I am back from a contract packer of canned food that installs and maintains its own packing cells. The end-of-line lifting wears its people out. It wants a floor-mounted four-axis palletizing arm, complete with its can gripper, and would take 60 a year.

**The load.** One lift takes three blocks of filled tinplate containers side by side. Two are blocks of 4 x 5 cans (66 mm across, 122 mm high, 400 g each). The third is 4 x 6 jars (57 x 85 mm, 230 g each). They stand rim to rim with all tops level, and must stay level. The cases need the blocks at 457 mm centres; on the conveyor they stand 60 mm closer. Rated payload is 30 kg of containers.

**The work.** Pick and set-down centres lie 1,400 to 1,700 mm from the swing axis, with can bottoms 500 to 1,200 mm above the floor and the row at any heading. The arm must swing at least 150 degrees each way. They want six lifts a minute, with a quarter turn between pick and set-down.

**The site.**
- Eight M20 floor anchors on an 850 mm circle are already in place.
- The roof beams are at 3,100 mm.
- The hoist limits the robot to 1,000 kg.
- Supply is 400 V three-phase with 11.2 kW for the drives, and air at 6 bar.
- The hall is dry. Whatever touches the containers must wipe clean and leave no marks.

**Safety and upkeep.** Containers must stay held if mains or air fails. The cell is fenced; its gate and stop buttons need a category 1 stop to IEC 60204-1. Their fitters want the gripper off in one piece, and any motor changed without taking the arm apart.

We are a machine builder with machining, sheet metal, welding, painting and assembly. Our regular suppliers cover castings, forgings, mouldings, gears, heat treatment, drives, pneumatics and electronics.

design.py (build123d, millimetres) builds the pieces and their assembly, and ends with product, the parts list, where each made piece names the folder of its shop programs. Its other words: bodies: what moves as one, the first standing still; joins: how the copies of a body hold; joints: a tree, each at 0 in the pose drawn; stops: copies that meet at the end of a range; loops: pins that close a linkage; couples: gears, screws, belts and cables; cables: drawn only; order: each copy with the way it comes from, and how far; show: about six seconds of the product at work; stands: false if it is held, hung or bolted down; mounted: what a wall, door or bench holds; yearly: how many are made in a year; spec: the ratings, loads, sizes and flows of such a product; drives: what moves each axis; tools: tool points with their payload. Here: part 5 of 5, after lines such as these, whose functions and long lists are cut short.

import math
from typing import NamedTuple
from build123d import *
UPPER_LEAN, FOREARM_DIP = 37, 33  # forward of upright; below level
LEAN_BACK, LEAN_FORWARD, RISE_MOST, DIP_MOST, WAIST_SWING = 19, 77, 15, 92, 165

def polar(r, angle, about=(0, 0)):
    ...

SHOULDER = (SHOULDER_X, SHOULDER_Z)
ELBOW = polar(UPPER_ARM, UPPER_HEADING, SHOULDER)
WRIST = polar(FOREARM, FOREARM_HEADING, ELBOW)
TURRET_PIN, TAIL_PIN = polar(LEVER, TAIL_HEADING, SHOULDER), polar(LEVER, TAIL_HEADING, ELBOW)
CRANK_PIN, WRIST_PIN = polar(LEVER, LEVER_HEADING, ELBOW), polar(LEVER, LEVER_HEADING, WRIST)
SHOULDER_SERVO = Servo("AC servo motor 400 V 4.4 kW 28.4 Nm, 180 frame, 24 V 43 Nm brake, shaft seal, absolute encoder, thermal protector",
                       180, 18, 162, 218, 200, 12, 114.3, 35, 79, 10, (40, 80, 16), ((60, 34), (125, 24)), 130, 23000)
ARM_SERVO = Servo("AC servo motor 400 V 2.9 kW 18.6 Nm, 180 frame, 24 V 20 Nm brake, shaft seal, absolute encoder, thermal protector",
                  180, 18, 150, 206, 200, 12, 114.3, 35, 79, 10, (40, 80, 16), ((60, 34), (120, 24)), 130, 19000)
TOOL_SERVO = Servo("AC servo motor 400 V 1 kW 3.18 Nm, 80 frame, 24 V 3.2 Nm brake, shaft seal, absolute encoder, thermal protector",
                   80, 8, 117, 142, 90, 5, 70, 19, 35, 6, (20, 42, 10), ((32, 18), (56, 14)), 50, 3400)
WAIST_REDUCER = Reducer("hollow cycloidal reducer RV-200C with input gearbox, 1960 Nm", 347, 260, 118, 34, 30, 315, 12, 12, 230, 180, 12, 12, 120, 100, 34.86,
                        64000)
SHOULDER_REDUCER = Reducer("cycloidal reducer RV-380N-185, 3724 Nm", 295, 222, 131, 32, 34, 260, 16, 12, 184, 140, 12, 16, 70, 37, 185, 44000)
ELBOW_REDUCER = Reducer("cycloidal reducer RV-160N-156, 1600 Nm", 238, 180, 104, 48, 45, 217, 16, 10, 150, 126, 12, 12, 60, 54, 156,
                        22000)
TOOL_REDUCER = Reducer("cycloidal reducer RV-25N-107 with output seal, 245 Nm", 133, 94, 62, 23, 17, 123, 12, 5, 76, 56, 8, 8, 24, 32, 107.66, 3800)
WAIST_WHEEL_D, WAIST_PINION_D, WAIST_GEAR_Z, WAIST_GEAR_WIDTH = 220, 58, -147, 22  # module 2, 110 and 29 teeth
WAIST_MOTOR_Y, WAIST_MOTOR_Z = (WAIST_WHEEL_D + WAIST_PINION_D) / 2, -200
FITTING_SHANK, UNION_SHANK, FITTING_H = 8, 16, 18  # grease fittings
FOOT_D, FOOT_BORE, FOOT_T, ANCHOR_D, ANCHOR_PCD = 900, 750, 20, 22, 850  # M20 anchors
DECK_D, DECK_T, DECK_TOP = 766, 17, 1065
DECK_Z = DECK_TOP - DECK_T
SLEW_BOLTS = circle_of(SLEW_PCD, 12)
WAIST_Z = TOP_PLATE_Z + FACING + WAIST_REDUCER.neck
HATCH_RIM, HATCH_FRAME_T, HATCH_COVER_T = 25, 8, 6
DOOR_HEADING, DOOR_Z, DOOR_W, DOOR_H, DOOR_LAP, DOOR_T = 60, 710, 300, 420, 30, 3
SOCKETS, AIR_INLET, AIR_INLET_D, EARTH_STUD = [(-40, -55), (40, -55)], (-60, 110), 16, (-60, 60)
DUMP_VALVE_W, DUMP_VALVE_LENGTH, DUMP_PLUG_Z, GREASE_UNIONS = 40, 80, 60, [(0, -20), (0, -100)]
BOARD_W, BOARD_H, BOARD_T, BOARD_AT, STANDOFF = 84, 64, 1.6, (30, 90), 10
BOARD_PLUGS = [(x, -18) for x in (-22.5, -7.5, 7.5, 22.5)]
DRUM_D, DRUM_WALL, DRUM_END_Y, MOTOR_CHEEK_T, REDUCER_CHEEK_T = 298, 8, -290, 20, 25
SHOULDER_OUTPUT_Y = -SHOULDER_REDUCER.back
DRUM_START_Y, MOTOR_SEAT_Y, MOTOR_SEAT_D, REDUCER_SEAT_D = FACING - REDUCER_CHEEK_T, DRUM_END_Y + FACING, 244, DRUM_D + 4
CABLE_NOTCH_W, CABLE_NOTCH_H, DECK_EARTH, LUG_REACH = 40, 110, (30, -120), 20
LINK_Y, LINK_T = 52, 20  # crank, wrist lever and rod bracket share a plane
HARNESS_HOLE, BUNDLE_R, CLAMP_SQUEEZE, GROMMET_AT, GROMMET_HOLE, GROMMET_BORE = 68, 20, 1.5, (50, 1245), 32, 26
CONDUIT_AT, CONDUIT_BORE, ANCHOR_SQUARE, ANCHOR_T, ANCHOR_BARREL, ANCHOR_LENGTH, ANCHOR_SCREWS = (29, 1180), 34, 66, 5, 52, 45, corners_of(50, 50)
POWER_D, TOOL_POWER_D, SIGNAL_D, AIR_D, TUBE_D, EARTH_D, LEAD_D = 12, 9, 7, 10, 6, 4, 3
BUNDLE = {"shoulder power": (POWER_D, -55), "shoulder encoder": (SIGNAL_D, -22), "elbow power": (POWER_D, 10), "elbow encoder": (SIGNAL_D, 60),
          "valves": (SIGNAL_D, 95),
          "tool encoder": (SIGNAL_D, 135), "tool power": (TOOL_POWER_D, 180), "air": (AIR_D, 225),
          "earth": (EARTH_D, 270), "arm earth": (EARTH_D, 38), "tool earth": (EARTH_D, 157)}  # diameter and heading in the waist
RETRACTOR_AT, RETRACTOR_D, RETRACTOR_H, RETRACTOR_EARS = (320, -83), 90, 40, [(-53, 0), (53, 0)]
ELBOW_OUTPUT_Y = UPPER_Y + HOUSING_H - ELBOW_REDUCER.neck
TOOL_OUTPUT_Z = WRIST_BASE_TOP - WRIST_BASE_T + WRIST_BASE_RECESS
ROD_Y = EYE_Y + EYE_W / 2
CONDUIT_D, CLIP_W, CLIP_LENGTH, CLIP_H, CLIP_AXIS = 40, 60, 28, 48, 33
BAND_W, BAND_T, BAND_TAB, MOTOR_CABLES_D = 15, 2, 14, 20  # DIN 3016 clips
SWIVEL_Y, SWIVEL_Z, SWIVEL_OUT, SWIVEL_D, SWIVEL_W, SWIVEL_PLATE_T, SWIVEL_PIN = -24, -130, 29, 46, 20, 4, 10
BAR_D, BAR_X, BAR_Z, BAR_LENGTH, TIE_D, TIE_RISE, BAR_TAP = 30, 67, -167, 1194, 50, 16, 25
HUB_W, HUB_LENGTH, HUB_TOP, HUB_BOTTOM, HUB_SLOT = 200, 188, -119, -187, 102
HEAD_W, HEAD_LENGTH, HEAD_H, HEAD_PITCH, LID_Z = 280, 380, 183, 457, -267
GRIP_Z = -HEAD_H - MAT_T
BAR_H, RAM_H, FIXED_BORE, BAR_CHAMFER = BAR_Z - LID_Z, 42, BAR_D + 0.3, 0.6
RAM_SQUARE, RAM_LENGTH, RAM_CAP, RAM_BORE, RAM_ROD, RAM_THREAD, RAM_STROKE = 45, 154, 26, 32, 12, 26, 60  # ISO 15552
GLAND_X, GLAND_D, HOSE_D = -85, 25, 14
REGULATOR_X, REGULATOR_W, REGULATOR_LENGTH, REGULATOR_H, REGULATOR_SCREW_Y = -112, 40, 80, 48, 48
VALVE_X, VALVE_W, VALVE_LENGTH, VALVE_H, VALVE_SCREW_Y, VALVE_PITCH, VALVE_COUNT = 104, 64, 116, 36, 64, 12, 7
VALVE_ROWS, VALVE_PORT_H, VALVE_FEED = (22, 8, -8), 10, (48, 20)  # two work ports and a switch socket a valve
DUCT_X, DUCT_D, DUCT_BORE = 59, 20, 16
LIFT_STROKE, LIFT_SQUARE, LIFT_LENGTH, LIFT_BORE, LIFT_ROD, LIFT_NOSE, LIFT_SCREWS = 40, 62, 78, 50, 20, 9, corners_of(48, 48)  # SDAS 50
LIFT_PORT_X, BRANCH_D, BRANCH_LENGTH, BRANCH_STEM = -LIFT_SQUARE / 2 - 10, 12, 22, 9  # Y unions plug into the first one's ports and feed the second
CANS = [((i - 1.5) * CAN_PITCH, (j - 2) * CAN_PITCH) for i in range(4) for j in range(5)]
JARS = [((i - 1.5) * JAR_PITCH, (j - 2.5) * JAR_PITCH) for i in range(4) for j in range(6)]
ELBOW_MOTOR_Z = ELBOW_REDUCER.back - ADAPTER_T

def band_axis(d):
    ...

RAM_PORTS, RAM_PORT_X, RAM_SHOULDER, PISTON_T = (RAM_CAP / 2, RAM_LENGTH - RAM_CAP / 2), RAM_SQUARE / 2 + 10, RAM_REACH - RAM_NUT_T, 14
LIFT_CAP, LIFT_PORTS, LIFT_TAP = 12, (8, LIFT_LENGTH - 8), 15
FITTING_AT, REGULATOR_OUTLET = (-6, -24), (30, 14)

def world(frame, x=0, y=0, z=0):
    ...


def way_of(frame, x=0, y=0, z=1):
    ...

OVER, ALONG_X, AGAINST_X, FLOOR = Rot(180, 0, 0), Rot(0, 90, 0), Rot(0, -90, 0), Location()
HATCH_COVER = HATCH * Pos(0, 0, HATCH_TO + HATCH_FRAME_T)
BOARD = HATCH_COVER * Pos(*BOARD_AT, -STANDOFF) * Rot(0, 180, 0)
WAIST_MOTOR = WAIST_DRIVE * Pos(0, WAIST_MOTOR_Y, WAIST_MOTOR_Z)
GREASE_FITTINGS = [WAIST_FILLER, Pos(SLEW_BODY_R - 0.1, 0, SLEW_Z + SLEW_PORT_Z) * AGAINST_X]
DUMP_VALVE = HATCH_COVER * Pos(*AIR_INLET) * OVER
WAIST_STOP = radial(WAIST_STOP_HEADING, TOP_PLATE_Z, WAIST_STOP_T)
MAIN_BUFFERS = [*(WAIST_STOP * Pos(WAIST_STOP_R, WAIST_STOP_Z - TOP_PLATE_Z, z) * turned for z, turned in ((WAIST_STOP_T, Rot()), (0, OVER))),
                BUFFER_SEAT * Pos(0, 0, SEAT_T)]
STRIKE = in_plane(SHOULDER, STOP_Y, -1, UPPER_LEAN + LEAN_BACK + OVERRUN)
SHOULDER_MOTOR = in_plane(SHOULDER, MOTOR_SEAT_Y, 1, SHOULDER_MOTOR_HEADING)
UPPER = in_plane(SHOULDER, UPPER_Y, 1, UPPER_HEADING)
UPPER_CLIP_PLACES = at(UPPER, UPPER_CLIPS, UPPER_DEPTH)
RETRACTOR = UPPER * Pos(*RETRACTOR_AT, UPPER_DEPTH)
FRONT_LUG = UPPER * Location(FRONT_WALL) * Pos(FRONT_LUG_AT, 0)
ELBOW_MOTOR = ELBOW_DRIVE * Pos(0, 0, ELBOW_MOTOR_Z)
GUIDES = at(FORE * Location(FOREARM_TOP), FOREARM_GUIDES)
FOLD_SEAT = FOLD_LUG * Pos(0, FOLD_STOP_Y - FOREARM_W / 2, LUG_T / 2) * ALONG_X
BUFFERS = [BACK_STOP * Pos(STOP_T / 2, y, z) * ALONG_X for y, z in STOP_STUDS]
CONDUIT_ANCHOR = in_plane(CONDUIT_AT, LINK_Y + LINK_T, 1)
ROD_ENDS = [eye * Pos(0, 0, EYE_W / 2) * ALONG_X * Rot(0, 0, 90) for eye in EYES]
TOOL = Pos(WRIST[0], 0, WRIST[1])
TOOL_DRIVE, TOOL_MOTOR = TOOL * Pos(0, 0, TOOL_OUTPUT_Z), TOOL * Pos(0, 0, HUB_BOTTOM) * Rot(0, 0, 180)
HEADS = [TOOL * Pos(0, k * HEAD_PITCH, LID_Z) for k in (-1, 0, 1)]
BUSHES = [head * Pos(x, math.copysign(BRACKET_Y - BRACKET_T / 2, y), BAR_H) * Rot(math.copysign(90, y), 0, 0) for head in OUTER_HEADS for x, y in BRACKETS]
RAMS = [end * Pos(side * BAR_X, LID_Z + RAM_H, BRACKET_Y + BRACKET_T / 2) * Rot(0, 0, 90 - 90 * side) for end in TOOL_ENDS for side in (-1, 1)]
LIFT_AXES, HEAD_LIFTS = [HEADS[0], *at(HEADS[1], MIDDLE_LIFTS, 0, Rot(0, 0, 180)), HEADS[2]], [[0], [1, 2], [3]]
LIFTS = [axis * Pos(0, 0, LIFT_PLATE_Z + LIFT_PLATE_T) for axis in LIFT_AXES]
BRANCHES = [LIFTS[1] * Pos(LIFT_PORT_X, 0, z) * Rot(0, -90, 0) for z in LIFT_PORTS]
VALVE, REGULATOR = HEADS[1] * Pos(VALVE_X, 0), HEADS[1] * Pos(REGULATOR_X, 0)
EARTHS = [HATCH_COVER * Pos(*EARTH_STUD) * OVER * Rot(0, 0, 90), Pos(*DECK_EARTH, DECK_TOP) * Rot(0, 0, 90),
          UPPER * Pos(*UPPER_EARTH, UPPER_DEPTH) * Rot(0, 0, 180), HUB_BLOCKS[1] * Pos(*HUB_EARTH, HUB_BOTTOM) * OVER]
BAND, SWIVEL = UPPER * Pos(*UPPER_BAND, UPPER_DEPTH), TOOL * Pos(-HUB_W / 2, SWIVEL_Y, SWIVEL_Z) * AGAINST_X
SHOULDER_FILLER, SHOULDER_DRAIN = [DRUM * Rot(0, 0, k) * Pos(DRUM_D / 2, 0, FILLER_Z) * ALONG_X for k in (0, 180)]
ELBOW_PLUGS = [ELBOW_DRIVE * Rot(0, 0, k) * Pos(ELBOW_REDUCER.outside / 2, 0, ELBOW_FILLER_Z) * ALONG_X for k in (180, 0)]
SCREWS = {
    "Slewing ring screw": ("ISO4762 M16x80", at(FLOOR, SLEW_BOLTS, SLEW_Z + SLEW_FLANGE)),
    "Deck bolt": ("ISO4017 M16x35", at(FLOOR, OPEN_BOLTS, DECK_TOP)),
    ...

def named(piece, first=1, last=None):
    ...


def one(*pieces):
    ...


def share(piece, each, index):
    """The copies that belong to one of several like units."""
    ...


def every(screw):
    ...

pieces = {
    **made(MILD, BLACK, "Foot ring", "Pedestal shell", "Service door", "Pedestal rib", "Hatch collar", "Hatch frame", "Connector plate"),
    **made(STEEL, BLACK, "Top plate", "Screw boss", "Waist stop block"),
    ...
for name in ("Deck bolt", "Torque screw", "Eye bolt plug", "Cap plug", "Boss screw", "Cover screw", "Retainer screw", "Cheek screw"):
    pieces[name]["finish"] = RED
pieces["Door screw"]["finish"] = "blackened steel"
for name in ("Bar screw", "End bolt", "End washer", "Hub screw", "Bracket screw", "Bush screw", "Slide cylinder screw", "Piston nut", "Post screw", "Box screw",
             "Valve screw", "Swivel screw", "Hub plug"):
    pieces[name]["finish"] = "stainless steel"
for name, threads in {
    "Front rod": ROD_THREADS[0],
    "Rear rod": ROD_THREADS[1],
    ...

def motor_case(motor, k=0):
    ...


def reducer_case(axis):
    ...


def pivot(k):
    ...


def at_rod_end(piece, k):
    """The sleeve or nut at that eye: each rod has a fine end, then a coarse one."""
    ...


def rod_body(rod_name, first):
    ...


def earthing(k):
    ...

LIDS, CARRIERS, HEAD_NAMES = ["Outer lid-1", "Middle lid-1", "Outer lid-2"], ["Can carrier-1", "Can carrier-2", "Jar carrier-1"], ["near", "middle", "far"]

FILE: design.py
LOADS, LIFT_PLATES = ["Load of cans-1", "Load of cans-2", "Load of jars-1"], ["Lift plate-1", "Middle lift plate-1", "Lift plate-2"]
MAGNETS = [share("Pot magnet", len(CANS), 0), share("Pot magnet", len(CANS), 1), named("Jar magnet", 1, len(JARS))]


def of_lifts(piece, k, each=1):
    """The copies that belong to one head's lift cylinders."""
    return [c for j in HEAD_LIFTS[k] for c in share(piece, each, j)]


def head_body(k):
    each = {"Box wall": 2, "Box floor": 1, "Grip mat": 1, "Guide post": 4, "Post nut": 4, "Post screw": 4, "Box screw": 4, "Bracket screw": 16}
    sliding = {"Slide bracket": 4, "Foot dowel": 8, "Linear bush": 4, "Bush screw": 16, "Slide piston": 2, "Piston nut": 4, "Piston washer": 2,
               "Hose gland": 1} if k != 1 else {}
    return [LIDS[k], LOADS[k], LIFT_PLATES[k], *of_lifts("Lift cylinder", k), *of_lifts("Lift cylinder screw", k, 4),
            *(c for piece, n in each.items() for c in share(piece, n, k)), *(c for piece, n in sliding.items() for c in share(piece, n, k // 2))]


TURRET_PLATES = one("Deck", "Reducer cheek", "Saddle web", "Drum", "Bulkhead", "Motor cheek", "Saddle back", "Rod bracket", "Bracket gusset")
bodies = {
    "pedestal": one("Foot ring"),
    "waist gear": one("Waist centre gear"),
    "waist rotor": one("Arm motor rotor", "Waist pinion", "Pinion set screw"),
    "turret": TURRET_PLATES + one("Slewing outer ring", "Waist reducer output", "Coupling flange", "Tube seal", "Torque plate", "Stop lug", "Buffer seat",
                                  "Stop block", "Input bearing outer ring", "Input seal", "Seal ring", "Foot seal", "Grommet", "Conduit anchor", "Harness clamp")
    + named("Shoulder O-ring", 1, 2) + one("Shoulder filler plug", "Shoulder drain plug") + earthing(1) + named("Drive pad", 1, 2)
    + [c for screw in ("Coupling screw", "Pad screw", "Deck bolt", "Deck screw", "Torque screw", "Eye bolt plug", "Anchor screw", "Shoulder case screw")
       for c in every(screw)]
    + named("Buffer", 1, 2) + named("Main buffer", 3) + share("Motor screw", 4, 1) + motor_case("Shoulder motor") + reducer_case("Shoulder") + pivot(1),
    "shoulder rotor": one("Shoulder motor rotor", "Sleeve coupling", "Shoulder pinion", "Input bearing inner ring") + every("Sleeve set screw"),
    "upper arm": one("Upper near plate", "Upper wall", "Upper far plate", "Upper diaphragm", "Foot diaphragm", "Foot flange", "Foot cover", "Elbow housing",
                     "Front lug", "Strike plate", "Shoulder reducer output", "Motor adapter", "Elbow motor O-ring", "Elbow seal", "Cable band", "Retractor",
                     "Wear sleeve")
    + [c for piece in ("Back lug", "Elbow O-ring", "Elbow filler plug", "Conduit clip") for c in named(piece, 1, 2)]
    + [c for screw in ("Foot screw", "Cover screw", "Elbow case screw", "Clip screw", "Band screw", "Retractor screw") for c in every(screw)]
    + earthing(2) + share("Motor screw", 4, 2) + motor_case("Arm motor", 1) + reducer_case("Elbow"),
    "elbow rotor": ["Arm motor rotor-2", "Elbow pinion-1", "Pinion set screw-2"],
    "forearm": one("Forearm wall", "Forearm nose", "Forearm diaphragm", "Elbow hub", "Wrist hub", "Elbow shaft", "Elbow reducer output",
                   "Crank bearing inner ring", "Crank circlip", "Friction foil", "Fold lug", "Fold buffer", "Rise lug", "Crush block") + named("Buffer seat", 2)
    + [c for piece in ("Forearm plate", "Elbow dowel", "Wrist circlip", "Wrist bearing outer ring", "Wrist seal", "Conduit guide") for c in named(piece, 1, 2)]
    + [c for screw in ("Elbow shaft screw", "Boss screw", "Crush block screw", "Guide screw") for c in every(screw)],
    "crank": one("Bell crank", "Crank bearing outer ring", "Bearing retainer") + every("Retainer screw") + pivot(2) + pivot(3),
    "rear rod": rod_body("Rear rod-1", 1),
    "front rod": rod_body("Front rod-1", 3),
    "wrist": one("Wrist base", "Wrist cheek", "Wrist lever", "Wrist shaft", "Wrist lock nut", "Tool reducer output", "Wrist spacer", "Wrist sleeve", "Cheek screw")
    + named("Wrist bearing inner ring", 1, 2) + every("Wrist base screw") + pivot(4),
    "tool": one("Tool flange", "Tool O-ring", "Tool motor O-ring", "Valve island", "Air regulator", "Air fitting", "Swivel bracket", "Lid grommet", "Motor collar")
    + earthing(3) + named("Hub block", 1, 2) + named("Flange dowel", 1, 2) + reducer_case("Tool") + motor_case("Tool motor") + head_body(1)
    + [c for piece, n in {"Guide bar": 2, "Tie bar": 2, "End plate": 2, "End washer": 6, "Fixed bracket": 4, "Slide cylinder": 4, "Branch union": 2}.items()
       for c in named(piece, 1, n)]
    + [c for screw in ("Tool case screw", "Tool motor screw", "Bar screw", "Tie stud", "End bolt", "Hub screw", "Slide cylinder screw", "Valve screw",
                       "Swivel screw", "Hub plug", "Flange screw") for c in every(screw)],
    "swivel": one("Conduit band"),
    "tool rotor": one("Tool motor rotor", "Tool pinion", "Tool pinion set screw"),
    "near head": head_body(0),
    "far head": head_body(2),
    **{f"{name} magnets": [CARRIERS[k], *(c for piece in ("Lift piston", "Carrier screw", "Carrier shim") for c in of_lifts(piece, k)),
                           *share("Guide bush", 4, k), *MAGNETS[k]] for k, name in enumerate(HEAD_NAMES)},
}
HEAD_BODIES = ["near head", "tool", "far head"]


def joined(how, piece, *others):
    return [[piece, other, how] for other in others]


# MAG welds on the arm, stress-relieved before boring and ground flush where they show; TIG on the boxes.
joins = [
    *joined("weld", "Pedestal shell-1", *one("Foot ring", "Top plate", "Hatch collar", "Waist stop block"), *named("Pedestal rib", 1, 4)),
    *joined("weld", "Top plate-1", "Waist stop block-1", *named("Pedestal rib", 1, 4), *named("Screw boss", 1, len(SLEW_BOLTS))),
    *joined("weld", "Hatch collar-1", "Hatch frame-1"),
    *joined("weld", "Deck-1", *one("Reducer cheek", "Motor cheek", "Saddle web", "Saddle back", "Rod bracket", "Bracket gusset", "Stop lug", "Stop block")),
    *joined("weld", "Drum-1", *one("Bulkhead", "Reducer cheek", "Motor cheek", "Saddle web")),
    *(j for plate in one("Saddle back", "Saddle web") for j in joined("weld", plate, *one("Reducer cheek", "Motor cheek"))),
    *joined("weld", "Rod bracket-1", "Bracket gusset-1"),
    *joined("weld", "Stop lug-1", "Buffer seat-1"),
    *joined("weld", "Upper near plate-1", *one("Foot flange", "Upper wall", "Upper diaphragm", "Foot diaphragm", "Elbow housing")),
    *joined("weld", "Foot flange-1", *one("Upper wall", "Foot diaphragm")),
    *joined("weld", "Upper wall-1", *one("Upper far plate", "Upper diaphragm", "Foot diaphragm", "Elbow housing", "Front lug"), *named("Back lug", 1, 2)),
    *joined("weld", "Upper far plate-1", *one("Elbow housing", "Foot diaphragm")),
    *joined("weld", "Strike plate-1", *named("Back lug", 1, 2)),
    *joined("weld", "Forearm plate-2", "Rise lug-1", "Fold lug-1"),
    *joined("weld", "Fold lug-1", "Buffer seat-2"),
    *(j for plate in named("Forearm plate", 1, 2) for j in joined("weld", plate, *one("Forearm wall", "Forearm nose", "Elbow hub", "Wrist hub"))),
    *joined("weld", "Forearm wall-1", *one("Forearm nose", "Forearm diaphragm")),
    *joined("weld", "Wrist base-1", *one("Wrist cheek", "Wrist lever")),
    *([f"Rod eye-{k}", at_rod_end("sleeve", k), "weld"] for k in range(1, 5)),
    *([f"Box wall-{2 * k - 1}", f"Box wall-{2 * k}", "weld"] for k in (1, 2, 3)),
    *(j for k in range(3) for j in joined("weld", f"Box floor-{k + 1}", *share("Box wall", 2, k))),
    *joined("press", "Coupling flange-1", "Tube seal-1"),
    *joined("press", "Bulkhead-1", "Input seal-1"),
    *joined("press", "Shoulder pinion-1", "Input bearing inner ring-1"),
    *joined("press", "Seal ring-1", "Foot seal-1"),
    *joined("press", "Foot flange-1", "Wear sleeve-1"),
    *([f"Hub block-{k}", f"Flange dowel-{k}", "press"] for k in (1, 2)),
    *joined("press", "Rod bracket-1", "Grommet-1"),
    *joined("press", "Middle lid-1", "Lid grommet-1"),
    *joined("press", "Lift cylinder-2", *named("Branch union", 1, 2)),  # the ports' collets grip the stems
    *joined("press", "Deck-1", "Harness clamp-1"),
    *joined("press", "Elbow housing-1", "Elbow seal-1"),
    *joined("press", "Elbow shaft-1", "Crank bearing inner ring-1", *named("Elbow dowel", 1, 2)),
    ["Crank circlip-1", "Elbow shaft-1", "snap"],
    *(j for k in range(2) for j in joined("press", f"Outer lid-{k + 1}", *share("Foot dowel", 8, k))),
    *joined("press", "Wrist hub-1", *named("Wrist bearing outer ring", 1, 2), *named("Wrist seal", 1, 2)),
    *([f"Rod pin-{k + 1}", plate, "press"] for k, plate in enumerate(one("Rod bracket", "Bell crank", "Bell crank", "Wrist lever"))),
    *(j for k in range(1, 5) for j in joined("press", f"Rod eye-{k}", f"Rod bearing outer ring-{k}", f"Eye cap-{k}")),
    *([f"Circlip-{k}", f"Rod eye-{k}", "snap"] for k in range(1, 5)),
    *([clip, "Wrist hub-1", "snap"] for clip in named("Wrist circlip", 1, 2)),
    *(j for k in range(3) for j in joined("press", CARRIERS[k], *share("Guide bush", 4, k))),
    *([f"Grip mat-{k}", f"Box floor-{k}", "glue"] for k in (1, 2, 3)),
    ["Motor collar-1", "Middle lid-1", "glue"],
    # The cans are loose. The magnets pull them against the mat through the floor, which isn't magnetic, and let them go when lifted
    *([load, f"Grip mat-{k + 1}", "magnet"] for k, load in enumerate(LOADS)),
]

UP, DOWN, NEAR, FAR, BACK, FRONT = [0, 0, 1], [0, 0, -1], [0, -1, 0], [0, 1, 0], [1, 0, 0], [-1, 0, 0]


def hinge(name, on, moves, point, axis=NEAR, y=0, **more):
    return {"name": name, "type": "hinge", "on": on, "moves": moves, "at": [point[0], y, point[1]], "axis": axis, **more}


# The robot packs from a conveyor into cases, or onto a pallet stand, 450 or more above the floor.
# The fold buffer limits the forearm against the upper arm, and the crush block its rise over level. The elbow's range is given at the lean drawn;
# the safety controller watches shoulder and elbow together, and keeps the forearm between RISE_MOST and DIP_MOST at every lean.
# The tool turns only with the forearm level or lower, and the heads stay 650 from the waist's axis.
joints = [
    hinge("waist", "pedestal", "turret", (0, DECK_Z), UP, range=[-WAIST_SWING, WAIST_SWING]),
    hinge("shoulder", "turret", "upper arm", SHOULDER, y=SHOULDER_OUTPUT_Y, range=[-LEAN_BACK - UPPER_LEAN, LEAN_FORWARD - UPPER_LEAN]),
    hinge("elbow", "upper arm", "forearm", ELBOW, y=ELBOW_OUTPUT_Y, range=[-RISE_MOST - FOREARM_DIP, DIP_MOST - FOREARM_DIP]),
    hinge("crank", "forearm", "crank", ELBOW, y=LINK_Y + LINK_T / 2),
    hinge("wrist", "forearm", "wrist", WRIST),
    hinge("rear rod", "turret", "rear rod", TURRET_PIN, y=ROD_Y),
    hinge("front rod", "crank", "front rod", CRANK_PIN, y=ROD_Y),
    hinge("tool", "wrist", "tool", (WRIST[0], WRIST[1] + TOOL_OUTPUT_Z), UP, range=[-180, 180]),
    hinge("swivel", "tool", "swivel", (WRIST[0] - HUB_W / 2, WRIST[1] + SWIVEL_Z), BACK, SWIVEL_Y, slack=True),
    hinge("waist gear", "pedestal", "waist gear", (0, WAIST_Z + WAIST_GEAR_Z), UP),
    hinge("waist rotor", "pedestal", "waist rotor", (0, WAIST_Z + WAIST_MOTOR_Z), UP, WAIST_MOTOR_Y),
    hinge("shoulder rotor", "turret", "shoulder rotor", SHOULDER, y=MOTOR_SEAT_Y),
    hinge("elbow rotor", "upper arm", "elbow rotor", ELBOW, y=ELBOW_OUTPUT_Y - ELBOW_MOTOR_Z),
    hinge("tool rotor", "tool", "tool rotor", (WRIST[0], WRIST[1] + HUB_BOTTOM), UP),
    *({"name": HEAD_BODIES[k], "type": "slide", "on": "tool", "moves": HEAD_BODIES[k], "at": world(HEADS[k], z=BAR_H), "axis": way, "range": [0, RAM_STROKE]}
      for k, way in ((0, FAR), (2, NEAR))),
    *({"name": f"{name} magnets", "type": "slide", "on": HEAD_BODIES[k], "moves": f"{name} magnets", "at": world(LIFTS[HEAD_LIFTS[k][0]]), "axis": UP,
       "range": [0, LIFT_STROKE]} for k, name in enumerate(HEAD_NAMES)),
]
stops = [
    *({"joint": HEAD_BODIES[k], "at": end, "between": [f"Slide piston-{k + 1}", f"Slide cylinder-{k + 1}"]} for k in (0, 2) for end in (0, RAM_STROKE)),
    *({"joint": f"{name} magnets", "at": end, "between": [of_lifts("Lift piston", k)[0], of_lifts("Lift cylinder", k)[0]]}
      for k, name in enumerate(HEAD_NAMES) for end in (0, LIFT_STROKE)),
]
loops = [
    {"between": ["rear rod", "crank"], "at": [TAIL_PIN[0], ROD_Y, TAIL_PIN[1]], "axis": NEAR},
    {"between": ["front rod", "wrist"], "at": [WRIST_PIN[0], ROD_Y, WRIST_PIN[1]], "axis": NEAR},
]
couples = [
    {"follows": "waist gear", "drive": "waist", "ratio": -WAIST_REDUCER.ratio, "between": one("Waist centre gear", "Waist reducer output"), "unit": True},
    {"follows": "waist rotor", "drive": "waist gear", "ratio": -WAIST_WHEEL_D / WAIST_PINION_D, "between": one("Waist pinion", "Waist centre gear"),
     "unit": True},
    {"follows": "shoulder rotor", "drive": "shoulder", "ratio": SHOULDER_REDUCER.ratio, "between": one("Shoulder pinion", "Shoulder reducer output"),
     "unit": True},
    {"follows": "elbow rotor", "drive": "elbow", "ratio": ELBOW_REDUCER.ratio, "between": one("Elbow pinion", "Elbow reducer output"), "unit": True},
    {"follows": "tool rotor", "drive": "tool", "ratio": -TOOL_REDUCER.ratio, "between": one("Tool pinion", "Tool reducer output"), "unit": True},
]
# Rated torque: the motor's times the ratio at 80%, or the reducer's if that is less; the drives limit the peak to the reducer's.
# Cylinders at 6 bar: rated on the rod's side, peak on the piston's. An outer head and the middle magnets have two, and one is named for both
drives = [
    {"joint": "waist", "by": one("Arm motor stator", "Arm motor rotor"), "rated": 1960, "peak": 4900, "speed": 100, "brake": True},
    {"joint": "shoulder", "by": one("Shoulder motor stator", "Shoulder motor rotor"), "rated": 3724, "peak": 9310, "speed": 80, "brake": True},
    {"joint": "elbow", "by": ["Arm motor stator-2", "Arm motor rotor-2"], "rated": 1600, "peak": 4000, "speed": 100, "brake": True},
    {"joint": "tool", "by": one("Tool motor stator", "Tool motor rotor"), "rated": 245, "peak": 612, "speed": 180, "brake": True},
    *({"joint": HEAD_BODIES[k], "by": [f"Slide cylinder-{k + 1}", f"Slide piston-{k + 1}"], "rated": 830, "peak": 960, "speed": 200} for k in (0, 2)),
    *({"joint": f"{name} magnets", "by": [of_lifts("Lift cylinder", k)[0], of_lifts("Lift piston", k)[0]], "rated": 990 * len(HEAD_LIFTS[k]),
       "peak": 1170 * len(HEAD_LIFTS[k]), "speed": 200} for k, name in enumerate(HEAD_NAMES)),
]


def put(what, way=None, travel=60):
    return {"put": [what] if isinstance(what, str) else what, **({"from": way, "travel": travel} if way else {})}


def drive_in(screw, each=None, index=0):
    """Screws go in along their own axes; those that point the same way share a step."""
    size, places = SCREWS[screw]
    steps = {}
    for name in share(screw, each, index) if each else every(screw):
        steps.setdefault(tuple(v + 0.0 for v in way_of(places[int(name.rpartition("-")[2]) - 1])), []).append(name)
    return [put(names, list(way), int(size.rpartition("x")[2]) + 2) for way, names in steps.items()]


def fed_in(what, *moves):
    return {**put(what), "path": list(moves)}


def group(name, *steps):
    return {"group": name, "steps": list(steps)}


def motor_unit(motor, k=0):
    return motor_case(motor, k) + [f"{motor} rotor-{k + 1}"]


def reducer_unit(axis):
    return reducer_case(axis) + [f"{axis} reducer output-1"]


def rings(piece, k=1):
    return [f"{piece} inner ring-{k}", f"{piece} outer ring-{k}"]


def screwed_on(piece, places, first=1, last=None):
    return [put(f"{piece}-{k}", way_of(places[k - 1]), 20) for k in range(first, (last or first) + 1)]


def earth_steps(k):
    return [put(f"Earth lock washer-{k + 1}", way_of(EARTHS[k]), 20), put(f"Earth lug-{k + 1}", way_of(EARTHS[k]), 20), *drive_in("Earth screw", 1, k)]


def rod_steps(name, first):
    steps = []
    for k in (first, first + 1):
        steps.append(group(f"rod end {k}", put(f"Rod eye-{k}"), put(at_rod_end("sleeve", k), way_of(ROD_ENDS[k - 1])), put(rings("Rod bearing", k), NEAR),
                           put(f"Circlip-{k}", NEAR, 20)))
    fitted = [step for k in (first, first + 1)
              for step in (put(at_rod_end("nut", k), way_of(ROD_ENDS[k - 1], z=-1)), put(f"@rod end {k}", way_of(ROD_ENDS[k - 1], z=-1)))]
    return [*steps, group(name.lower(), put(f"{name}-1"), *fitted), put(named("Pin spacer", first, first + 1), FAR), put(f"@{name.lower()}", FAR, 80),
            put(named("Pin lock nut", first, first + 1), FAR, 30), put(named("Eye cap", first, first + 1), FAR, 20), *drive_in("Cap plug", 2, first // 2)]


def lid_steps(k, *on_top):
    """One head's lid with its posts."""
    return [group(f"{HEAD_NAMES[k]} lid", put(LIDS[k]), put(share("Guide post", 4, k), DOWN), *drive_in("Post screw", 4, k), *on_top)]


def box_steps(k):
    """What closes a head from below."""
    name = HEAD_NAMES[k]
    cylinders = [step for j in HEAD_LIFTS[k] for step in (put([f"Lift cylinder-{j + 1}", f"Lift piston-{j + 1}"], UP), *drive_in("Lift cylinder screw", 4, j))]
    branches = [put(named("Branch union", 1, 2), BACK, 20)] if k == 1 else []
    return [group(f"{name} lift", put(LIFT_PLATES[k]), *cylinders, *branches), put(f"@{name} lift", DOWN, 120), put(share("Post nut", 4, k), DOWN, 80),
            group(f"{name} carrier", put(CARRIERS[k]), put(share("Guide bush", 4, k), UP, 20), put(MAGNETS[k], DOWN, 20)),
            group(f"{name} box", put(f"Box floor-{k + 1}"), put(f"Box wall-{2 * k + 1}", FRONT), put(f"Box wall-{2 * k + 2}", BACK), put(f"Grip mat-{k + 1}", DOWN)),
            put(of_lifts("Carrier shim", k), DOWN), put(f"@{name} carrier", DOWN), put(of_lifts("Carrier screw", k), DOWN, 22),
            put(f"@{name} box", DOWN, HEAD_H + 10), *drive_in("Box screw", 4, k)]


def fixed_bracket_steps(j):
    """A slide cylinder is screwed to its bracket on the bench, and both go along the bar onto the hub block."""
    outward = way_of(RAMS[j])
    return [group(f"slide {j + 1}", put(f"Fixed bracket-{(j + 2) % 4 + 1}"), put([f"Slide cylinder-{j + 1}", f"Slide piston-{j + 1}"], outward),
                  *drive_in("Slide cylinder screw", 4, j), put(f"Piston nut-{2 * j + 1}", outward, 25)),
            put(f"@slide {j + 1}", outward, BAR_LENGTH / 2), *drive_in("Hub screw", 2, j)]


def outer_head_steps(k, outward):
    """Each bush is piloted in its bracket, and each bracket is dowelled to the lid."""
    side = k // 2
    brackets = range(4 * side, 4 * side + 4)
    return [*(group(f"slide bracket {j + 1}", put(f"Slide bracket-{j + 1}"), put(f"Linear bush-{j + 1}", way_of(BUSHES[j]), 30), *drive_in("Bush screw", 4, j))
              for j in brackets),
            *lid_steps(k, put(share("Foot dowel", 8, side), UP, 20), *(put(f"@slide bracket {j + 1}", UP) for j in brackets), *drive_in("Bracket screw", 16, k),
                       put(f"Hose gland-{side + 1}", UP, 20)),
            put(f"@{HEAD_NAMES[k]} lid", outward, 360), put(share("Piston washer", 2, side), outward, 20),
            put([f"Piston nut-{4 * side + 2}", f"Piston nut-{4 * side + 4}"], outward, 20), *box_steps(k)]


order = [
    group("waist motor", put(motor_unit("Arm motor")), put("Waist pinion-1", UP, 90), *drive_in("Pinion set screw", 1, 0)),
    group("waist drive", put(reducer_unit("Waist") + one("Waist centre gear")), put("Waist motor O-ring-1", DOWN, 10), put("@waist motor", DOWN, 100),
          *drive_in("Motor screw", 4, 0), *screwed_on("Grease fitting", GREASE_FITTINGS), put("Grease relief-1", BACK, 20)),
    group("top plate", put("Top plate-1"), put(named("Screw boss", 1, len(SLEW_BOLTS)), DOWN)),
    group("pedestal", put("Pedestal shell-1"), put("@top plate", UP, 150), put(named("Pedestal rib", 1, 4), DOWN, 1000), put("Foot ring-1", DOWN),
          put("Hatch collar-1", BACK), put("Hatch frame-1", BACK), put("Waist stop block-1", way_of(WAIST_STOP, 1, 0, 0), 120),
          put("@waist drive", DOWN, 1100), *drive_in("Waist case screw")),
    put("@pedestal"),
    group("slewing ring", put(rings("Slewing")), *screwed_on("Grease fitting", GREASE_FITTINGS, 2)),
    put("@slewing ring", UP, 100), *drive_in("Slewing ring screw"), *screwed_on("Main buffer", MAIN_BUFFERS, 1, 2),
    put("Coupling flange-1", UP, 80), put("Tube seal-1", UP),
    group("torque plate", put("Torque plate-1"), put(named("Drive pad", 1, 2), UP), *drive_in("Pad screw")), put("@torque plate", UP), *drive_in("Coupling screw"),
    group("turret", put("Drum-1"), put("Bulkhead-1", FAR, 80), put("Reducer cheek-1", FAR), put("Motor cheek-1", NEAR), put("Saddle web-1", DOWN, 80),
          put("Deck-1", DOWN), put("Saddle back-1", BACK, 120),
          put("Rod bracket-1", UP), put("Bracket gusset-1", UP), put("Stop lug-1", UP, 130), put("Buffer seat-1", UP), put("Stop block-1", UP)),
    put("@turret", UP, 130), *drive_in("Deck bolt"), *drive_in("Deck screw"), *drive_in("Torque screw"), *drive_in("Eye bolt plug"),
    *screwed_on("Main buffer", MAIN_BUFFERS, 3), *screwed_on("Buffer", BUFFERS, 1, 2),
    put("Rod pin-1", NEAR, 70), put("Grommet-1", FAR), put("Conduit anchor-1", FAR), *drive_in("Anchor screw"),
    fed_in("Harness clamp-1", [0, 0, 40], [36, 0, 0], [0, 0, 400]), *earth_steps(1),
    put("Input seal-1", NEAR, 240),
    group("shoulder reducer", put(reducer_unit("Shoulder")), put("Shoulder O-ring-1", NEAR, 80), put("Shoulder O-ring-2", FAR, 40)),
    put("@shoulder reducer", FAR, 150), put("Seal ring-1", FAR), *drive_in("Shoulder case screw"), put("Foot seal-1", FAR, 30),
    put("Shoulder filler plug-1", way_of(SHOULDER_FILLER), 20), put("Shoulder drain plug-1", way_of(SHOULDER_DRAIN), 20),
    group("shoulder pinion", put("Shoulder pinion-1"), put(rings("Input bearing"), FAR, 150)),
    group("shoulder motor", put(motor_unit("Shoulder motor")), put("Sleeve coupling-1", FAR, 90), put("@shoulder pinion", FAR, 90),
          *drive_in("Sleeve set screw")),
    put("@shoulder motor", NEAR, 360), *drive_in("Motor screw", 4, 1),
    group("upper arm", put("Upper near plate-1"), put("Foot flange-1", FAR), put("Upper wall-1", FAR, 130), put(one("Foot diaphragm", "Upper diaphragm"), FAR, 130),
          put("Elbow housing-1", FAR, 100), put("Upper far plate-1", FAR), put("Front lug-1", way_of(FRONT_LUG)), put(named("Back lug", 1, 2), FAR, 130),
          put("Strike plate-1", way_of(STRIKE, 0, -1, 0)), put("Wear sleeve-1", NEAR, 30)),
    put("@upper arm", FAR, 100), *drive_in("Foot screw"), put("Foot cover-1", FAR), *drive_in("Cover screw"),
    group("elbow reducer", put(reducer_unit("Elbow")), put("Elbow O-ring-1", FAR, 30), put("Elbow O-ring-2", NEAR, 50),
          *(put(f"Elbow filler plug-{k + 1}", way_of(place), 20) for k, place in enumerate(ELBOW_PLUGS))),
    put("Elbow seal-1", FAR, 80), put("@elbow reducer", FAR), put("Motor adapter-1", FAR), *drive_in("Elbow case screw"), put("Elbow motor O-ring-1", FAR, 10),
    group("elbow motor", put(motor_unit("Arm motor", 1)), put("Elbow pinion-1", NEAR, 90), *drive_in("Pinion set screw", 1, 1)),
    put("@elbow motor", FAR, 130), *drive_in("Motor screw", 4, 2),
    put("Elbow shaft-1", NEAR), *drive_in("Elbow shaft screw"), put(named("Elbow dowel", 1, 2), NEAR, 40),
    group("crank", put("Bell crank-1"), put(named("Rod pin", 2, 3), NEAR, 70), put(rings("Crank bearing"), FAR), put("Bearing retainer-1", FAR),
          *drive_in("Retainer screw")),
    put("@crank", NEAR, 200), put("Crank circlip-1", NEAR, 140), put("Friction foil-1", NEAR, 20),
    group("forearm", put("Forearm plate-1"), put("Forearm wall-1", FAR, 100), put("Forearm diaphragm-1", FAR, 100), put("Forearm nose-1", FAR, 100),
          put("Forearm plate-2", FAR), put("Elbow hub-1", NEAR, 120), put("Rise lug-1", FAR), put("Fold lug-1", FAR), put("Buffer seat-2", FAR, 80),
          put("Wrist hub-1", FAR, 110), *(step for k, way in ((1, NEAR), (2, FAR))
                                          for step in (put(f"Wrist circlip-{k}", way, 40), put(rings("Wrist bearing", k), way), put(f"Wrist seal-{k}", way))),
          put("Wrist spacer-1", NEAR), put("Crush block-1", FAR), *drive_in("Crush block screw"), put("Fold buffer-1", way_of(FOLD_SEAT), 20)),
    put("@forearm", NEAR, 160), *drive_in("Boss screw"),
    put(named("Conduit clip", 1, 2), FAR), *drive_in("Clip screw"), put(named("Conduit guide", 1, 2), way_of(GUIDES[0])), *drive_in("Guide screw"),
    put("Cable band-1", FAR), *drive_in("Band screw"), put("Retractor-1", FAR), *drive_in("Retractor screw"), *earth_steps(2),
    group("wrist body", put("Wrist base-1"), put("Wrist cheek-1", NEAR), put("Wrist lever-1", FAR), put("Rod pin-4", NEAR, 70), *drive_in("Cheek screw")),
    group("tool reducer", put(reducer_unit("Tool")), put("Tool O-ring-1", DOWN, 30)),
    group("tool motor", put(motor_unit("Tool motor")), put("Tool pinion-1", UP), *drive_in("Tool pinion set screw")),
    group("wrist", put("Tool flange-1"), put("@tool reducer", UP), *drive_in("Tool case screw"),
          put("Tool motor O-ring-1", DOWN, 10), put("@tool motor", DOWN, 90), *drive_in("Tool motor screw"), *drive_in("Hub plug"),
          put("@wrist body", UP), *drive_in("Wrist base screw")),
    put("@wrist", DOWN, 150), put("Wrist shaft-1", NEAR, 170), put("Wrist sleeve-1", FAR), put("Wrist lock nut-1", FAR, 30),
    *rod_steps("Rear rod", 1), *rod_steps("Front rod", 3),
    *(group(f"hub block {k}", put(f"Hub block-{k}"), put(f"Flange dowel-{k}", UP)) for k in (1, 2)),
    group("gripper", put("@hub block 1"), put(named("Guide bar", 1, 2), NEAR, 750), put("@hub block 2", FAR, BAR_LENGTH / 2), *drive_in("Bar screw"),
          *(step for j in range(4) for step in fixed_bracket_steps(j)), *earth_steps(3),
          *lid_steps(1, put(one("Valve island", "Air regulator", "Lid grommet", "Motor collar"), UP), *drive_in("Valve screw"), put("Air fitting-1", UP, 20)),
          put("@middle lid", DOWN, 200), *drive_in("Bracket screw", 16, 1), *box_steps(1),
          *drive_in("Tie stud"), put("Tie bar-1", NEAR), put("Tie bar-2", FAR), *outer_head_steps(0, NEAR), *outer_head_steps(2, FAR),
          put("End plate-1", NEAR), put(share("End washer", 3, 0), NEAR), put("End plate-2", FAR), put(share("End washer", 3, 1), FAR), *drive_in("End bolt")),
    put("@gripper", DOWN, 230), *(fed_in(share("Flange screw", 2, k), [0, 0, 50], [0, y, 0]) for k, y in enumerate((60, -60))),
    put(one("Swivel bracket", "Conduit band"), FRONT), *drive_in("Swivel screw"),
    group("connector plate", put("Connector plate-1"), put(named("Socket", 1, 2), BACK), *drive_in("Socket screw"), put("Air inlet-1", BACK), *earth_steps(0),
          put("Dump valve-1", FRONT, 20), put(named("Grease union", 1, 2), BACK, 20), put(named("Standoff", 1, 4), FRONT, 20),
          put("Battery board-1", FRONT, 20), *drive_in("Board screw")),
    put("@connector plate", BACK, 120), *drive_in("Hatch screw"), put("Service door-1", [*polar(1, DOOR_HEADING), 0]), *drive_in("Door screw"),
    put(LOADS, DOWN, 100),
]

# ================================================================ harness
# The cabinet stands apart; its two cables plug into the sockets, and its drives share a 565 V bus from 3 x 400 V behind a 25 A breaker.
# The controller keeps what the drives draw together within 11.2 kW, by slowing all axes along the path.
# Each drive trips on its own current and on its motor's thermal protector; the 24 V supply is fused at 6 A.
#   Socket-1, power: waist and elbow drives 12 A (28 A peak), shoulder drive 17 A (41 A peak), each on 4 x 2.5 mm2;
#     tool drive 3.5 A (9 A peak) on 4 x 1 mm2. Each power cable has a pair for its brake, 24 V 1 A from the drive's brake output.
#   Socket-2, signals: four shielded encoder cables, 5 V 0.2 A and serial data from each drive, with a 3.6 V pair from the
#     battery board; the tool cable, 24 V 2 A and bus for the valve island, which reads the reed switches and the pressure switch.
#     The dump valve's cable brings 24 V 0.2 A from the safety relay, and takes its monitoring contact back.
#   The robot works inside a fence. Its gate switch and the stop buttons start a category 1 stop (IEC 60204-1; SS1): the drives slow all axes together
#     along the path in 0.8 s, and after 1 s the delayed contacts of the two-channel safety relay take the torque away, close the brakes on the
#     standing arm and open the dump valve. When the mains fail, the braking motors feed the bus and a buffer module the 24 V for that second.
#     With cans on, the controller holds the wrist to 2.5 m/s, and the forearm's and the tool's turning in space to 100 deg/s.
#     The magnets lie down by their own weight and pull, so the cans stay held. Only a drive's own fault closes its brake at speed; that can shed cans,
#     which the fence's panels stop.
#   Air, 6 bar: inlet, dump valve, shut-off tee, regulator, valve island. Each cylinder has its own valve, two tubes, and one lead for its two switches,
#     but for the middle head's second lift cylinder, which shares the first one's valve and needs no switches.
#   Grease: two nipples on the connector plate, for the waist reducer and the slewing ring. The reducer's old grease leaves by the relief fitting
#     in its drain port, into a cup held in through the service door; the fitting also vents the warm case.
#   Earth: 4 mm2 from Socket-1 to a stud each on the connector plate, the deck, the upper arm and the far hub block; each motor has its earth core too.
SHEATH, AIR_LINE, EARTH_WIRE, GREASE_LINE = "black rubber", "#1f78e6 plastic", "#9acd32 plastic", "white plastic"
CYLINDER_LINES = [(TUBE_D, AIR_LINE), (TUBE_D, AIR_LINE), (LEAD_D, SHEATH)]


def spot(body, frame, place, way=None):
    """A point of a cable's way in that frame, with its direction if that is fixed."""
    return body, Vector(world(frame, *place)), way and Vector(way_of(frame, *way)).normalized()


def directed(way):
    """A free point takes its direction from the circle through it and its neighbours."""
    points = [point for _, point, _ in way]
    steps = [b - a for a, b in zip(points, points[1:])]
    return [(body, point, along or (a * (b.length / a.length) + b * (a.length / b.length)).normalized())
            for (body, point, along), a, b in zip(way, steps[:1] + steps, steps + steps[-1:])]


def beside(way, offset):
    """The way of a cable that keeps its place in a bundle."""
    offset, result = Vector(offset), []
    for body, point, along in directed(way):
        offset = (offset - along * offset.dot(along)).normalized() * offset.length
        result.append((body, point + offset, along))
    return result


def cable(d, finish, *way):
    return {"d": d, "finish": finish, "through": [[body, [round(v, 1) for v in point], [round(v, 3) for v in along]] for body, point, along in directed(way)]}


def plug(body, motor, servo, k):
    return spot(body, motor, (servo.plug_tip, 0, -servo.plugs[k][0]), FRONT)


def socket(k, row):
    return spot("pedestal", HATCH_COVER, (SOCKETS[k][0], SOCKETS[k][1] + 20 * row, HATCH_COVER_T - 20), DOWN)


def through_waist(name, start, *onward):
    """From the connector plate up the reducer's tube to the clamp in the deck; the free length below takes the twist."""
    d, heading = BUNDLE[name]
    x, y = polar(BUNDLE_R, heading)
    return cable(d, AIR_LINE if name == "air" else EARTH_WIRE if "earth" in name else SHEATH, start, spot("pedestal", FLOOR, (320, start[1].Y, start[1].Z), FRONT),
                 spot("pedestal", FLOOR, (x, y - 20, 600), UP),
                 spot("pedestal", FLOOR, (x, y, WAIST_Z + WAIST_GEAR_Z - 30), UP), spot("turret", FLOOR, (x, y, DECK_TOP + 3), UP), *onward)


def clipped(body, clip):
    return spot(body, clip, (0, 0, CLIP_AXIS), BACK)


# The conduit is locked in its anchor on the turret, clamped on the upper arm and in the swivel, and slides in the forearm's two guides. The bow
# behind the shoulder takes that axis's swing. The loop behind the upper arm gives 120 to the elbow as it folds, and 275 to the tool at half a turn;
# the retractor's cord draws it back. The swivel lays the conduit's end flat under the forearm.
AT_ELBOW = Pos(ELBOW[0], 0, ELBOW[1])
ARM_WAY = [spot("turret", CONDUIT_ANCHOR, (0, 0, ANCHOR_T), UP), spot("turret", CONDUIT_ANCHOR, (0, 0, 86), UP),
           spot("turret", FLOOR, (-82, 293, 1229), (-0.88, 0.06, 0.47)),
           spot("upper arm", UPPER, (60, 50, 190), (1, 0, -0.26)), *(clipped("upper arm", clip) for clip in UPPER_CLIP_PLACES)]
GROMMET_WAY = [*(spot("turret", FLOOR, (GROMMET_AT[0], y, GROMMET_AT[1]), FAR) for y in (LINK_Y, LINK_Y + 106)),
               spot("turret", FLOOR, (-70, 318, 1262), (-0.94, 0.06, 0.33))]
CONDUIT_LOOP = [spot("upper arm", UPPER, place) for place in ((590, 185, 265), (780, 330, 380), (975, 355, 295))]
CONDUIT_WAY = [*ARM_WAY, *CONDUIT_LOOP, spot("upper arm", AT_ELBOW, (170, 145, 210)), spot("forearm", AT_ELBOW, (52, 22, 180)),
               spot("forearm", AT_ELBOW, (-75, -16, 113)), clipped("forearm", GUIDES[0]),
               spot("forearm", GUIDES[0], (270, 0, CLIP_AXIS + 14), BACK), clipped("forearm", GUIDES[1]),
               spot("wrist", TOOL, (-118, -22, -40), (-0.25, 0, -1)), spot("swivel", SWIVEL, (-SWIVEL_W / 2, 0, SWIVEL_OUT), FRONT)]


def to_shoulder(name, k, x, z):
    return through_waist(name, socket(k, 1), spot("turret", FLOOR, (x, -80, z), NEAR),
                         spot("turret", FLOOR, (x - 4, DRUM_END_Y + 24, 1205 + 12 * k), (-0.1, -1, 0.1)), plug("turret", SHOULDER_MOTOR, SHOULDER_SERVO, k))


def to_elbow(name, k, offset):
    return through_waist(name, socket(k, 0), *beside(GROMMET_WAY, offset), spot("upper arm", UPPER, (40, 16 - 14 * k, 215)),
                         spot("upper arm", BAND, (0, band_axis(MOTOR_CABLES_D)[0] + 3.8 - 10 * k, band_axis(MOTOR_CABLES_D)[1]), BACK),
                         spot("upper arm", UPPER, (600, 14 - 14 * k, 134 + 10 * k)), spot("upper arm", UPPER, (740, 8 - 14 * k, 180 + 40 * k)),
                         plug("upper arm", ELBOW_MOTOR, ARM_SERVO, k))


def to_tool(name, start, offset, *end):
    return through_waist(name, start, *beside([spot("turret", CONDUIT_ANCHOR, (0, 0, -LINK_T), UP), *CONDUIT_WAY], offset), *end)


def on_lid(x, y, z, way=None):
    return spot("tool", HEADS[1], (x, y, z), way)


def valve_port(station, k):
    """A valve's two work ports, then its switch socket; stations count from the middle."""
    return spot("tool", VALVE, (VALVE_ROWS[k], station * VALVE_PITCH, VALVE_H + VALVE_PORT_H), UP)


def to_slide(j):
    """Two air tubes and the switch lead of one slide cylinder."""
    side, rear = (-1, 1)[j // 2], world(RAMS[j])[0] > WRIST[0]
    ends = [spot("tool", RAMS[j], place, FRONT) for place in [*((RAM_PORT_X, 0, z) for z in RAM_PORTS), (3, RAM_SQUARE / 2 + 2, RAM_CAP + 18)]]
    runs = []
    for k, ((d, finish), end) in enumerate(zip(CYLINDER_LINES, ends)):
        if rear:
            way = [valve_port(3 * side, k), on_lid((128, 116, 106)[k], side * 64, (72, 76, 66)[k], (0, side, 0))]
        else:
            way = [valve_port(side, k), on_lid((100, 88, 80)[k], side * (24, 22, 22)[k], (74, 68, 60)[k], (-0.85, side * 0.5, 0)),
                   on_lid(24, side * 56, (48, 40, 34)[k], (-1, 0, -0.2)), on_lid(-80, side * 62, (36, 26, 18)[k], FRONT)]
        turning = end[1] + Vector(30 if rear else -30, -side * 28, ((-8, -24, 0), (18, 24, 0))[rear][k])
        runs.append(cable(d, finish, *way, ("tool", turning, Vector(0, side, 0)), end))
    return runs


def lift_ends(k, which=0):
    lift = LIFTS[HEAD_LIFTS[k][which]]
    ports = [spot(HEAD_BODIES[k], lift, (LIFT_PORT_X, 0, z), BACK) for z in LIFT_PORTS]
    return list(zip(CYLINDER_LINES, [*ports, spot(HEAD_BODIES[k], lift, (-LIFT_SQUARE / 2, 16, LIFT_LENGTH / 2), BACK)]))


def to_outer_head(k):
    """A hose between the bars with the lift cylinder's tubes and switch lead in it."""
    side, head = k - 1, HEAD_BODIES[k]
    hose = [spot("tool", HEADS[1], (-20, side * 110, 48), (0, side, 0)), spot("tool", HEADS[1], (-20, side * 230, 52)),
            spot(head, HEADS[k], (-16, -side * 105, 62), (0, side, 0.12)), spot(head, HEADS[k], (-52, -side * 31, 69), (-0.73, side * 0.68, 0)),
            spot(head, HEADS[k], (GLAND_X, 0, 24), DOWN), spot(head, HEADS[k], (GLAND_X, 0, -8), DOWN)]
    runs = [cable(HOSE_D, SHEATH, *hose)]
    for j, (((d, finish), end), offset) in enumerate(zip(lift_ends(k), ((0, 0, 3), (0, 0, -3), (4.5, 0, 0)))):
        runs.append(cable(d, finish, valve_port(2 * side, j), on_lid((104, 90, 82)[j], side * (42, 40, 36)[j], (73, 67, 60)[j], (-0.8, side * 0.6, 0)),
                          on_lid(24, side * 72, (60, 53, 47)[j], (-1, side * 0.2, -0.15)), *beside(hose, offset), end))
    return runs


def to_middle_head():
    """Over the island's edge, down through the lid and round the posts to the first cylinder; from its Y unions two tubes go on to the second."""
    ways = ((-3, 3, 78), (-2, -3.5, 70), (5, 0, 62))
    under_lid = [[on_lid(DUCT_X + x, y, z, DOWN), on_lid(*by_post, NEAR)]
                 for (x, y, _), z, by_post in zip(ways, (-50, -8, -34), ((98, -58, -104), (98, -58, -44), (80, -50, -72)))]
    feeds, onward = ([spot("tool", branch, (0, side * BRANCH_D / 2, BRANCH_LENGTH), (0, 0, side)) for branch in BRANCHES] for side in (-1, 1))
    return [*(cable(d, finish, valve_port(0, k), on_lid((VALVE_X + VALVE_ROWS[k] + DUCT_X + x) / 2, y, z, FRONT), on_lid(DUCT_X + x, y, 36, DOWN),
                    *under_lid[k], end) for k, ((d, finish), (x, y, z), end) in enumerate(zip(CYLINDER_LINES, ways, [*feeds, lift_ends(1)[2][1]]))),
            *(cable(d, finish, start, *(on_lid(112, y, start[1].Z - world(HEADS[1])[2], FAR) for y in (-56, 30)), end)
              for start, ((d, finish), end) in zip(onward, lift_ends(1, 1)))]

def grease_line(k, *way):
    union = spot("pedestal", HATCH_COVER, (*GREASE_UNIONS[k], HATCH_COVER_T - UNION_SHANK), DOWN)
    return cable(TUBE_D, GREASE_LINE, union, *(spot("pedestal", FLOOR, place, UP) for place in way), spot("pedestal", GREASE_FITTINGS[k], (0, 0, FITTING_H), DOWN))


cables = [
    *(cable(d, SHEATH, socket(k, 2), spot("pedestal", FLOOR, (300 - 40 * k, WAIST_MOTOR_Y / 2 + 40 * k, 520), UP), plug("pedestal", WAIST_MOTOR, ARM_SERVO, k))
      for k, d in enumerate((POWER_D, SIGNAL_D))),
    to_shoulder("shoulder power", 0, 20, 1150), to_shoulder("shoulder encoder", 1, 36, 1135),
    to_elbow("elbow power", 0, (5, 0, -3)), to_elbow("elbow encoder", 1, (-3, 0, 7)),
    cable(CONDUIT_D, SHEATH, *CONDUIT_WAY),
    to_tool("tool power", socket(0, -1), (-8, 0, 0), plug("tool", TOOL_MOTOR, TOOL_SERVO, 0)),
    to_tool("tool encoder", socket(1, -1), (0, 0, -8), spot("tool", TOOL, (-84, 8, -212), DOWN), plug("tool", TOOL_MOTOR, TOOL_SERVO, 1)),
    to_tool("valves", socket(1, -2), (8, 0, 0), on_lid(-98, -30, 80), on_lid(-60, -49, 36), on_lid(0, -50, 20, BACK),
            spot("tool", VALVE, (-VALVE_W / 2 - VALVE_PORT_H, -VALVE_FEED[0], VALVE_FEED[1]), BACK)),
    to_tool("air", spot("pedestal", DUMP_VALVE, (0, 0, DUMP_VALVE_LENGTH), UP), (0, 0, 8), spot("tool", REGULATOR, (*FITTING_AT, REGULATOR_H + 36), DOWN)),
    cable(AIR_D, AIR_LINE, spot("tool", REGULATOR, (REGULATOR_W / 2, *REGULATOR_OUTLET), BACK), on_lid(-30, 48, 16, BACK),
          spot("tool", VALVE, (-VALVE_W / 2 - VALVE_PORT_H, *VALVE_FEED), BACK)),
    cable(LEAD_D, SHEATH, spot("tool", REGULATOR, (0, 24, REGULATOR_H), UP), on_lid(-80, 44, 66, BACK), on_lid(74, 48, 62, BACK),
          spot("tool", VALVE, (VALVE_ROWS[2], VALVE_FEED[0], VALVE_H + VALVE_PORT_H), DOWN)),
    cable(SIGNAL_D, SHEATH, spot("pedestal", HATCH_COVER, (SOCKETS[1][0] - 10, SOCKETS[1][1] + 30, HATCH_COVER_T - 20), DOWN),
          spot("pedestal", HATCH_COVER, (-10, 0, -DUMP_PLUG_Z - 10)), spot("pedestal", DUMP_VALVE, (0, DUMP_VALVE_W / 2 + 12, DUMP_PLUG_Z), NEAR)),
    grease_line(0, (300, 0, 400), (220, -10, 800)), grease_line(1, (240, 0, 400), (232, 0, 965)),
    cable(2, SHEATH, spot("upper arm", RETRACTOR, (RETRACTOR_D / 2 + 4, RETRACTOR_D / 4, RETRACTOR_H * 0.7)), CONDUIT_LOOP[-1]),  # the retractor's cord
    *(cable(LEAD_D, SHEATH, spot("pedestal", BOARD, (x, y, BOARD_T), UP), spot("pedestal", BOARD, (x, y - 40, 36), NEAR),
            spot("pedestal", HATCH_COVER, (SOCKETS[1][0] - x / 2, SOCKETS[1][1] + 50, HATCH_COVER_T - 20), UP))
      for x, y in BOARD_PLUGS),
    through_waist("earth", socket(0, -2), spot("turret", FLOOR, (14, -48, DECK_TOP + 33), (0.5, -1, 0)), spot("turret", EARTHS[1], (LUG_REACH, 0, 3), FRONT)),
    through_waist("arm earth", socket(0, -2), *beside(GROMMET_WAY, (-6, 0, -6)), spot("upper arm", UPPER, (40, -30, 200)),
                  spot("upper arm", EARTHS[2], (LUG_REACH, 0, 3), FRONT)),
    to_tool("tool earth", socket(0, -2), (-9, 0, -9), spot("tool", TOOL, (-104, 40, -186)), spot("tool", EARTHS[3], (LUG_REACH, 0, 3), FRONT)),
    cable(EARTH_D, EARTH_WIRE, spot("pedestal", EARTHS[0], (LUG_REACH, 0, 3), BACK), spot("pedestal", HATCH_COVER, (-56, 22, -24), DOWN),
          spot("pedestal", HATCH_COVER, (-48, 6, -42), NEAR),
          spot("pedestal", HATCH_COVER, (SOCKETS[0][0], SOCKETS[0][1] + 43, HATCH_COVER_T - 20), UP)),
    *(run for j in range(4) for run in to_slide(j)),
    *(run for k in (0, 2) for run in to_outer_head(k)),
    *to_middle_head(),
]

LIFTED = [f"{name} magnets" for name in HEAD_NAMES]
product = {
    "name": "Four-axis palletizer with a three-head can gripper",
    "yearly": 60,
    "pieces": pieces,
    "bodies": bodies,
    "joins": joins,
    "joints": joints,
    "stops": stops,
    "loops": loops,
    "couples": couples,
    "drives": drives,
    "cables": cables,
    "order": order,
    "tools": [{"on": "Grip mat-2", "at": world(HEADS[1], z=GRIP_Z), "payload_kg": 30}],  # with the tool itself, over 100 kg at the wrist
    "show": [
        {"move": {"near head": RAM_STROKE, "far head": RAM_STROKE, "shoulder": 14, "elbow": -8}, "seconds": 1},
        {"move": {"shoulder": -14, "elbow": 2}, "seconds": 1},
        {"move": {"waist": 90, "tool": -90, "swivel": 60, "near head": 0, "far head": 0}, "seconds": 1.4},
        {"move": {"shoulder": 36, "elbow": -20}, "seconds": 1},
        {"move": dict.fromkeys(LIFTED, LIFT_STROKE), "seconds": 0.4},
        {"move": {"shoulder": -5, "elbow": 0}, "seconds": 0.8},
        {"move": {"waist": 0, "tool": 0, "swivel": 0, "shoulder": 0, **dict.fromkeys(LIFTED, 0)}, "seconds": 1.4},
    ],
    "stands": False,
    "mounted": ["Foot ring-1"],
    "spec": {"grams": 785000, "volts": 400, "watts": 11200, "mates": [["Foot ring-1", f"PCD {ANCHOR_PCD}"]]},
}
